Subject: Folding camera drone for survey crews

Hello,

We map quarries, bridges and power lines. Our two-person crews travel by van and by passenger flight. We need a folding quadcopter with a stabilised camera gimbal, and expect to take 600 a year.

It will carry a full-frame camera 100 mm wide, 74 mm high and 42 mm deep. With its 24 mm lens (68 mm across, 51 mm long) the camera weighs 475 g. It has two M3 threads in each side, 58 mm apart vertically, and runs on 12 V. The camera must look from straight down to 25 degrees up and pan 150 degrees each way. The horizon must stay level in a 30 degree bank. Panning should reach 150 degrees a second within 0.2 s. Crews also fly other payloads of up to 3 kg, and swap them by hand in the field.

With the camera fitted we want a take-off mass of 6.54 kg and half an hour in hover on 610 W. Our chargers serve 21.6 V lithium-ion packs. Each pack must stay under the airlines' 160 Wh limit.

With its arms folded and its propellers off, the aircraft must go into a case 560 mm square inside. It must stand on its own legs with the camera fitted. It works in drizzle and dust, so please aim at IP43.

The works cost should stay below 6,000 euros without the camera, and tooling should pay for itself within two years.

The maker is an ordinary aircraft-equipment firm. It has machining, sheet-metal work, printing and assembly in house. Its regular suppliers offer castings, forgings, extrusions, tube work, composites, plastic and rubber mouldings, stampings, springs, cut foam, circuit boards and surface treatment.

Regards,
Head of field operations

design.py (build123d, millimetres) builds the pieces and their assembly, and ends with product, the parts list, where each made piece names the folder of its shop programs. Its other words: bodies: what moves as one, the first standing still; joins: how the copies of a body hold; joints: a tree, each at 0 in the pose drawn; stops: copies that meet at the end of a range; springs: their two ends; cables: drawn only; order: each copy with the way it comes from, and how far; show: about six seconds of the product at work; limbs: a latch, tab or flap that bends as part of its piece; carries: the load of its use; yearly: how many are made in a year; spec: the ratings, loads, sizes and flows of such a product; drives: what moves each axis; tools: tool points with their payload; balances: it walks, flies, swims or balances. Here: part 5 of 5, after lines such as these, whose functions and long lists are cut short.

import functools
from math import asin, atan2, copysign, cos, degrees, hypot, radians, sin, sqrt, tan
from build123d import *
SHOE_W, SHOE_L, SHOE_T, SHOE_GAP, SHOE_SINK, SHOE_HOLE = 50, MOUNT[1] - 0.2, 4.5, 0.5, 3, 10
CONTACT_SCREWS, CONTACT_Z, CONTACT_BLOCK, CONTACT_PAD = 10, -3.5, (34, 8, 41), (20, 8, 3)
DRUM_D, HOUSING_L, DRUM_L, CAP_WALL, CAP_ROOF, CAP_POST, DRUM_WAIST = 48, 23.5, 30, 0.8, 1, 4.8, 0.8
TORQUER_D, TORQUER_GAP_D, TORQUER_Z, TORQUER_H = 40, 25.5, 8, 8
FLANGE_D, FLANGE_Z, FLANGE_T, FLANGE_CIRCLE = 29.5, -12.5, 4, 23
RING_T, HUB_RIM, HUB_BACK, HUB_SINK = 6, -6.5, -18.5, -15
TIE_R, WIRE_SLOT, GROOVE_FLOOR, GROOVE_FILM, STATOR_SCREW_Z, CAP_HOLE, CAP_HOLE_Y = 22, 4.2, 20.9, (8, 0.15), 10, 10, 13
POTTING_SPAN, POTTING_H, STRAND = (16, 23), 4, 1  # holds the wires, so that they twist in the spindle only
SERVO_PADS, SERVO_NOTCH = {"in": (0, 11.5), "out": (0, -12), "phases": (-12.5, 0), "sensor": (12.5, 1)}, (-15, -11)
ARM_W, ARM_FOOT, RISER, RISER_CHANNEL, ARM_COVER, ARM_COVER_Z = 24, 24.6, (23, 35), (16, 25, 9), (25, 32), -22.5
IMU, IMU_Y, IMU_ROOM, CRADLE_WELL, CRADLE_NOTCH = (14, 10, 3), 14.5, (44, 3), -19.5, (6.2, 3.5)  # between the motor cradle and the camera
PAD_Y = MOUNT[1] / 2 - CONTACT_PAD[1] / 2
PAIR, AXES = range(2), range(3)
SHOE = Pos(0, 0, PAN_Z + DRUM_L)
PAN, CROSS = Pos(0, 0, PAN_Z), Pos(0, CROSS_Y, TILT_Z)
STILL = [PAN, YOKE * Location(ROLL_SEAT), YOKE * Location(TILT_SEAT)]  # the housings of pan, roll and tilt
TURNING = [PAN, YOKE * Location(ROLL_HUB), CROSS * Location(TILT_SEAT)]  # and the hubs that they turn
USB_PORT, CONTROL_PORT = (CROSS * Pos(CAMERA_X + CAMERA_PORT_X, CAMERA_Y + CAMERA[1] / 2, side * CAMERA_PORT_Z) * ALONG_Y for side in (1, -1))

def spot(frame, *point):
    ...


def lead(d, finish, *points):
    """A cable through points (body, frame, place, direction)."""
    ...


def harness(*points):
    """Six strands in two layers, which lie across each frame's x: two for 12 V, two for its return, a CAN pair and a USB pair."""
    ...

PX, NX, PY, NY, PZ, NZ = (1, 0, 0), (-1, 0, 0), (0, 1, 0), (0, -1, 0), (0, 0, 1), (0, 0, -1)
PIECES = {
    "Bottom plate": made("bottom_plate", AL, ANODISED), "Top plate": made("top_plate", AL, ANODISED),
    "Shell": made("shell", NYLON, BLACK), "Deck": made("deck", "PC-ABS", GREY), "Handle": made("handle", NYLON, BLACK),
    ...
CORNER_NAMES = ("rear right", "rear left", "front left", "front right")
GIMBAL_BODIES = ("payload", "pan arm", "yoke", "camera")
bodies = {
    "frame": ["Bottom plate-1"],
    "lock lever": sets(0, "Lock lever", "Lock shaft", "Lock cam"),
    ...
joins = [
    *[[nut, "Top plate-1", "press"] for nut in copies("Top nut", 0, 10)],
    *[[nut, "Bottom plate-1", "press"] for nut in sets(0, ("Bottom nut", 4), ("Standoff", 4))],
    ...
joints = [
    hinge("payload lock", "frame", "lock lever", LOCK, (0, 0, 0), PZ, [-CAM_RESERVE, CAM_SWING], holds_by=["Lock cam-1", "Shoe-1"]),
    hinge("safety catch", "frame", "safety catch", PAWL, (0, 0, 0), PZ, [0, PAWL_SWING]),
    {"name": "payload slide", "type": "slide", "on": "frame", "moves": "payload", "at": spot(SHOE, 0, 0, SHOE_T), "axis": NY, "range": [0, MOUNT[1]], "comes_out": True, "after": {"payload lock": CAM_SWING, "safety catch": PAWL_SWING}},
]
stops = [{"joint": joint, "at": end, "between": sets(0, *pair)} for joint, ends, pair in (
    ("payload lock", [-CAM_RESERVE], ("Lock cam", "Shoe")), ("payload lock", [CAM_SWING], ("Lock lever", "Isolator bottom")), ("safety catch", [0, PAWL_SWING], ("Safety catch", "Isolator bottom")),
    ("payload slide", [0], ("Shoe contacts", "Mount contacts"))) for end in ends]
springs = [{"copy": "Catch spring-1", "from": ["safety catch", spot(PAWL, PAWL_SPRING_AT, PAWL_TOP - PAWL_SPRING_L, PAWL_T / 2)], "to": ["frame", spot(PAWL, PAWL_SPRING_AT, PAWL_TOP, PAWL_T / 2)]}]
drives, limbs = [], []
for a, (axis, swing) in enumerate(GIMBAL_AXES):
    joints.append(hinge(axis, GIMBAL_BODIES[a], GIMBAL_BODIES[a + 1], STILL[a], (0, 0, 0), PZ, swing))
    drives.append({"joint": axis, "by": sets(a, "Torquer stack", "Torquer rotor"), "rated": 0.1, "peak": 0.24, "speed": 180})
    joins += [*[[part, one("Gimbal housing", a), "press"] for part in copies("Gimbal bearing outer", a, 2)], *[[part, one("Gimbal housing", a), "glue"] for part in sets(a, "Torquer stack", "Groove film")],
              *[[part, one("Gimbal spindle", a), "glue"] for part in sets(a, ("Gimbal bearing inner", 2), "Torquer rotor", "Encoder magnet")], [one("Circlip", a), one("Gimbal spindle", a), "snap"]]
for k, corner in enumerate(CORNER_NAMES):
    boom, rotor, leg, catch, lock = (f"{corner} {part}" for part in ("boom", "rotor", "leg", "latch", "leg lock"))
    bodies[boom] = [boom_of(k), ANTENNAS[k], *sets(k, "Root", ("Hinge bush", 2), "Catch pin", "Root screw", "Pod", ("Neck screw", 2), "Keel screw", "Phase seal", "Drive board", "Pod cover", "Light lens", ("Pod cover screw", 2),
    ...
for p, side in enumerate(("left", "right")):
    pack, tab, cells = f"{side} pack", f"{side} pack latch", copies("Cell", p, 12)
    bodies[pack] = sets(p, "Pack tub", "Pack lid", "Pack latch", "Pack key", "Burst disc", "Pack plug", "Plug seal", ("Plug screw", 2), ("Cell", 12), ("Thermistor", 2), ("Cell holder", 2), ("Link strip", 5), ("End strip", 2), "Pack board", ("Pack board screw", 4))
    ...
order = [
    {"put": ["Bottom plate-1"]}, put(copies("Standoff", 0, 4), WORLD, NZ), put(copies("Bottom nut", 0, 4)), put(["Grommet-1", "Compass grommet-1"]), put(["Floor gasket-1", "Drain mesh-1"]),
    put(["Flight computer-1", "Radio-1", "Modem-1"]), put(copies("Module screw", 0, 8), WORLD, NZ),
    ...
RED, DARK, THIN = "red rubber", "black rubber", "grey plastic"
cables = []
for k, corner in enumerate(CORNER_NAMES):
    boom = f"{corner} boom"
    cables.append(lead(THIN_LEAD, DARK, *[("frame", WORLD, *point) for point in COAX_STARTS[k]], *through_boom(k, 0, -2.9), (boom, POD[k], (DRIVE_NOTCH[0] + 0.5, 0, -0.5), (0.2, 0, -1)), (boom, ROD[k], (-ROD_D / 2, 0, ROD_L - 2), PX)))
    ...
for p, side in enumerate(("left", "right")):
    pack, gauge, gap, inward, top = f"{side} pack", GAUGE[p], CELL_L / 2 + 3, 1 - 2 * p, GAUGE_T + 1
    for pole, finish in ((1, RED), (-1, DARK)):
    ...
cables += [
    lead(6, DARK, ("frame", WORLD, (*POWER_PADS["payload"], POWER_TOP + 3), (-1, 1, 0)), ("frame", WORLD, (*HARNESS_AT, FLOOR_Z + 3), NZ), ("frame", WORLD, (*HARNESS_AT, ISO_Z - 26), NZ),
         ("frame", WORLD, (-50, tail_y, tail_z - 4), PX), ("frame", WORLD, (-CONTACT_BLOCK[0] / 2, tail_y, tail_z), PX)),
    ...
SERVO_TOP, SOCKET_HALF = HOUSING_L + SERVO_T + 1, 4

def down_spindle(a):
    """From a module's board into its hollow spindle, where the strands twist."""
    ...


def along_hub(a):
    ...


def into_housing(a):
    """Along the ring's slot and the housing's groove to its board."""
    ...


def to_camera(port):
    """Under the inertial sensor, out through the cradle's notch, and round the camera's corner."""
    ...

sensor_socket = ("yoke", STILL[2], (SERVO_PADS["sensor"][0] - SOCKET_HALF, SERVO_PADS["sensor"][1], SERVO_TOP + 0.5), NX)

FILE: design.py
cables += [
    *harness(("payload", SHOE, (0, PAD_Y - CONTACT_PAD[1] / 2, SHOE_T + 1.5), (0, -1, -0.3)), ("payload", SHOE, (0, CAP_HOLE_Y + 1, 1), NZ), ("payload", PAN, (0, SERVO_PADS["in"][1] + SOCKET_HALF, SERVO_TOP + 1), (0, 0.3, -1))),
    *harness(*down_spindle(0), *along_hub(0), ("pan arm", PAN, (0, RISER[1] - 6, ARM_COVER_Z), NZ), ("pan arm", PAN, (0, RISER[1] - 7, ARM_COVER_Z - 11), NZ), *into_housing(1)),
    *harness(*down_spindle(1), *along_hub(1), ("yoke", TURNING[1], (0.5, 43, -12.5), (0, 1, -0.3)), ("yoke", TURNING[1], (0.5, 63, -33.5), (0, 0.4, -1)), *into_housing(2)),
    *harness(down_spindle(2)[0], *to_camera(CONTROL_PORT))[0:3:2], harness(sensor_socket, *to_camera(CONTROL_PORT))[4],  # 12 V, its return, and the shutter
    *harness(sensor_socket, *to_camera(USB_PORT))[1:4:2], harness(down_spindle(2)[0], *to_camera(USB_PORT))[5],  # VBUS, its return, and the USB pair
    lead(STRAND, DARK, sensor_socket, ("yoke", STILL[2], (2.5, 0, HOUSING_L - 3), NZ), ("camera", TURNING[2], (2.8, 0, FLANGE_Z + 2), NZ), ("camera", TURNING[2], (2.8, IMU_Y - IMU[1] / 2, HUB_SINK - 2), PY)),
    *[lead(STRAND, RED, (GIMBAL_BODIES[a], STILL[a], (SERVO_PADS["phases"][0] + pin, SERVO_PADS["phases"][1] - SOCKET_HALF, SERVO_TOP), NY),
           (GIMBAL_BODIES[a], STILL[a], (SERVO_NOTCH[0] + 0.5 + pin / 2, SERVO_NOTCH[1] - pin / 2, HOUSING_L), NZ), (GIMBAL_BODIES[a], STILL[a], (SERVO_NOTCH[0] + 1.5 + pin / 2, SERVO_NOTCH[1] + 1 - pin / 2, TORQUER_Z + TORQUER_H + 3.6), NZ))
      for a in AXES for pin in (-1.5, 0, 1.5)],
]


def flying(seconds, turns, pan, roll, tilt):
    return {"move": {**{f"{corner} rotor": 360 * turns for corner in CORNER_NAMES}, "pan": pan, "roll": roll, "tilt": tilt}, "seconds": seconds, "steady": True}


product = {
    "name": "Folding mapping quadcopter with camera gimbal",
    "yearly": 600,
    "pieces": PIECES, "bodies": bodies, "joins": joins, "joints": joints, "stops": stops, "springs": springs, "limbs": limbs, "drives": drives, "cables": cables, "order": order,
    "balances": True,
    "tools": [{"on": "Mount-1", "at": spot(SHOE, 0, 0, SHOE_T), "payload_kg": 3}],
    "carries": [{"on": ["Mount-1"], "newtons": 30}],
    "show": [flying(1.2, 2, 0, 0, -90), flying(1.4, 5, 90, 0, -45), flying(1.8, 9, -90, 0, 10), flying(0.8, 11, -30, 14, 0), flying(0.8, 13, 0, -20, 0), flying(0.5, 14, 0, 0, 0)],
    "spec": {"grams": 6540, "volts": 21.6, "watts": 610, "ip": 43, "run_hours": 0.5},
}
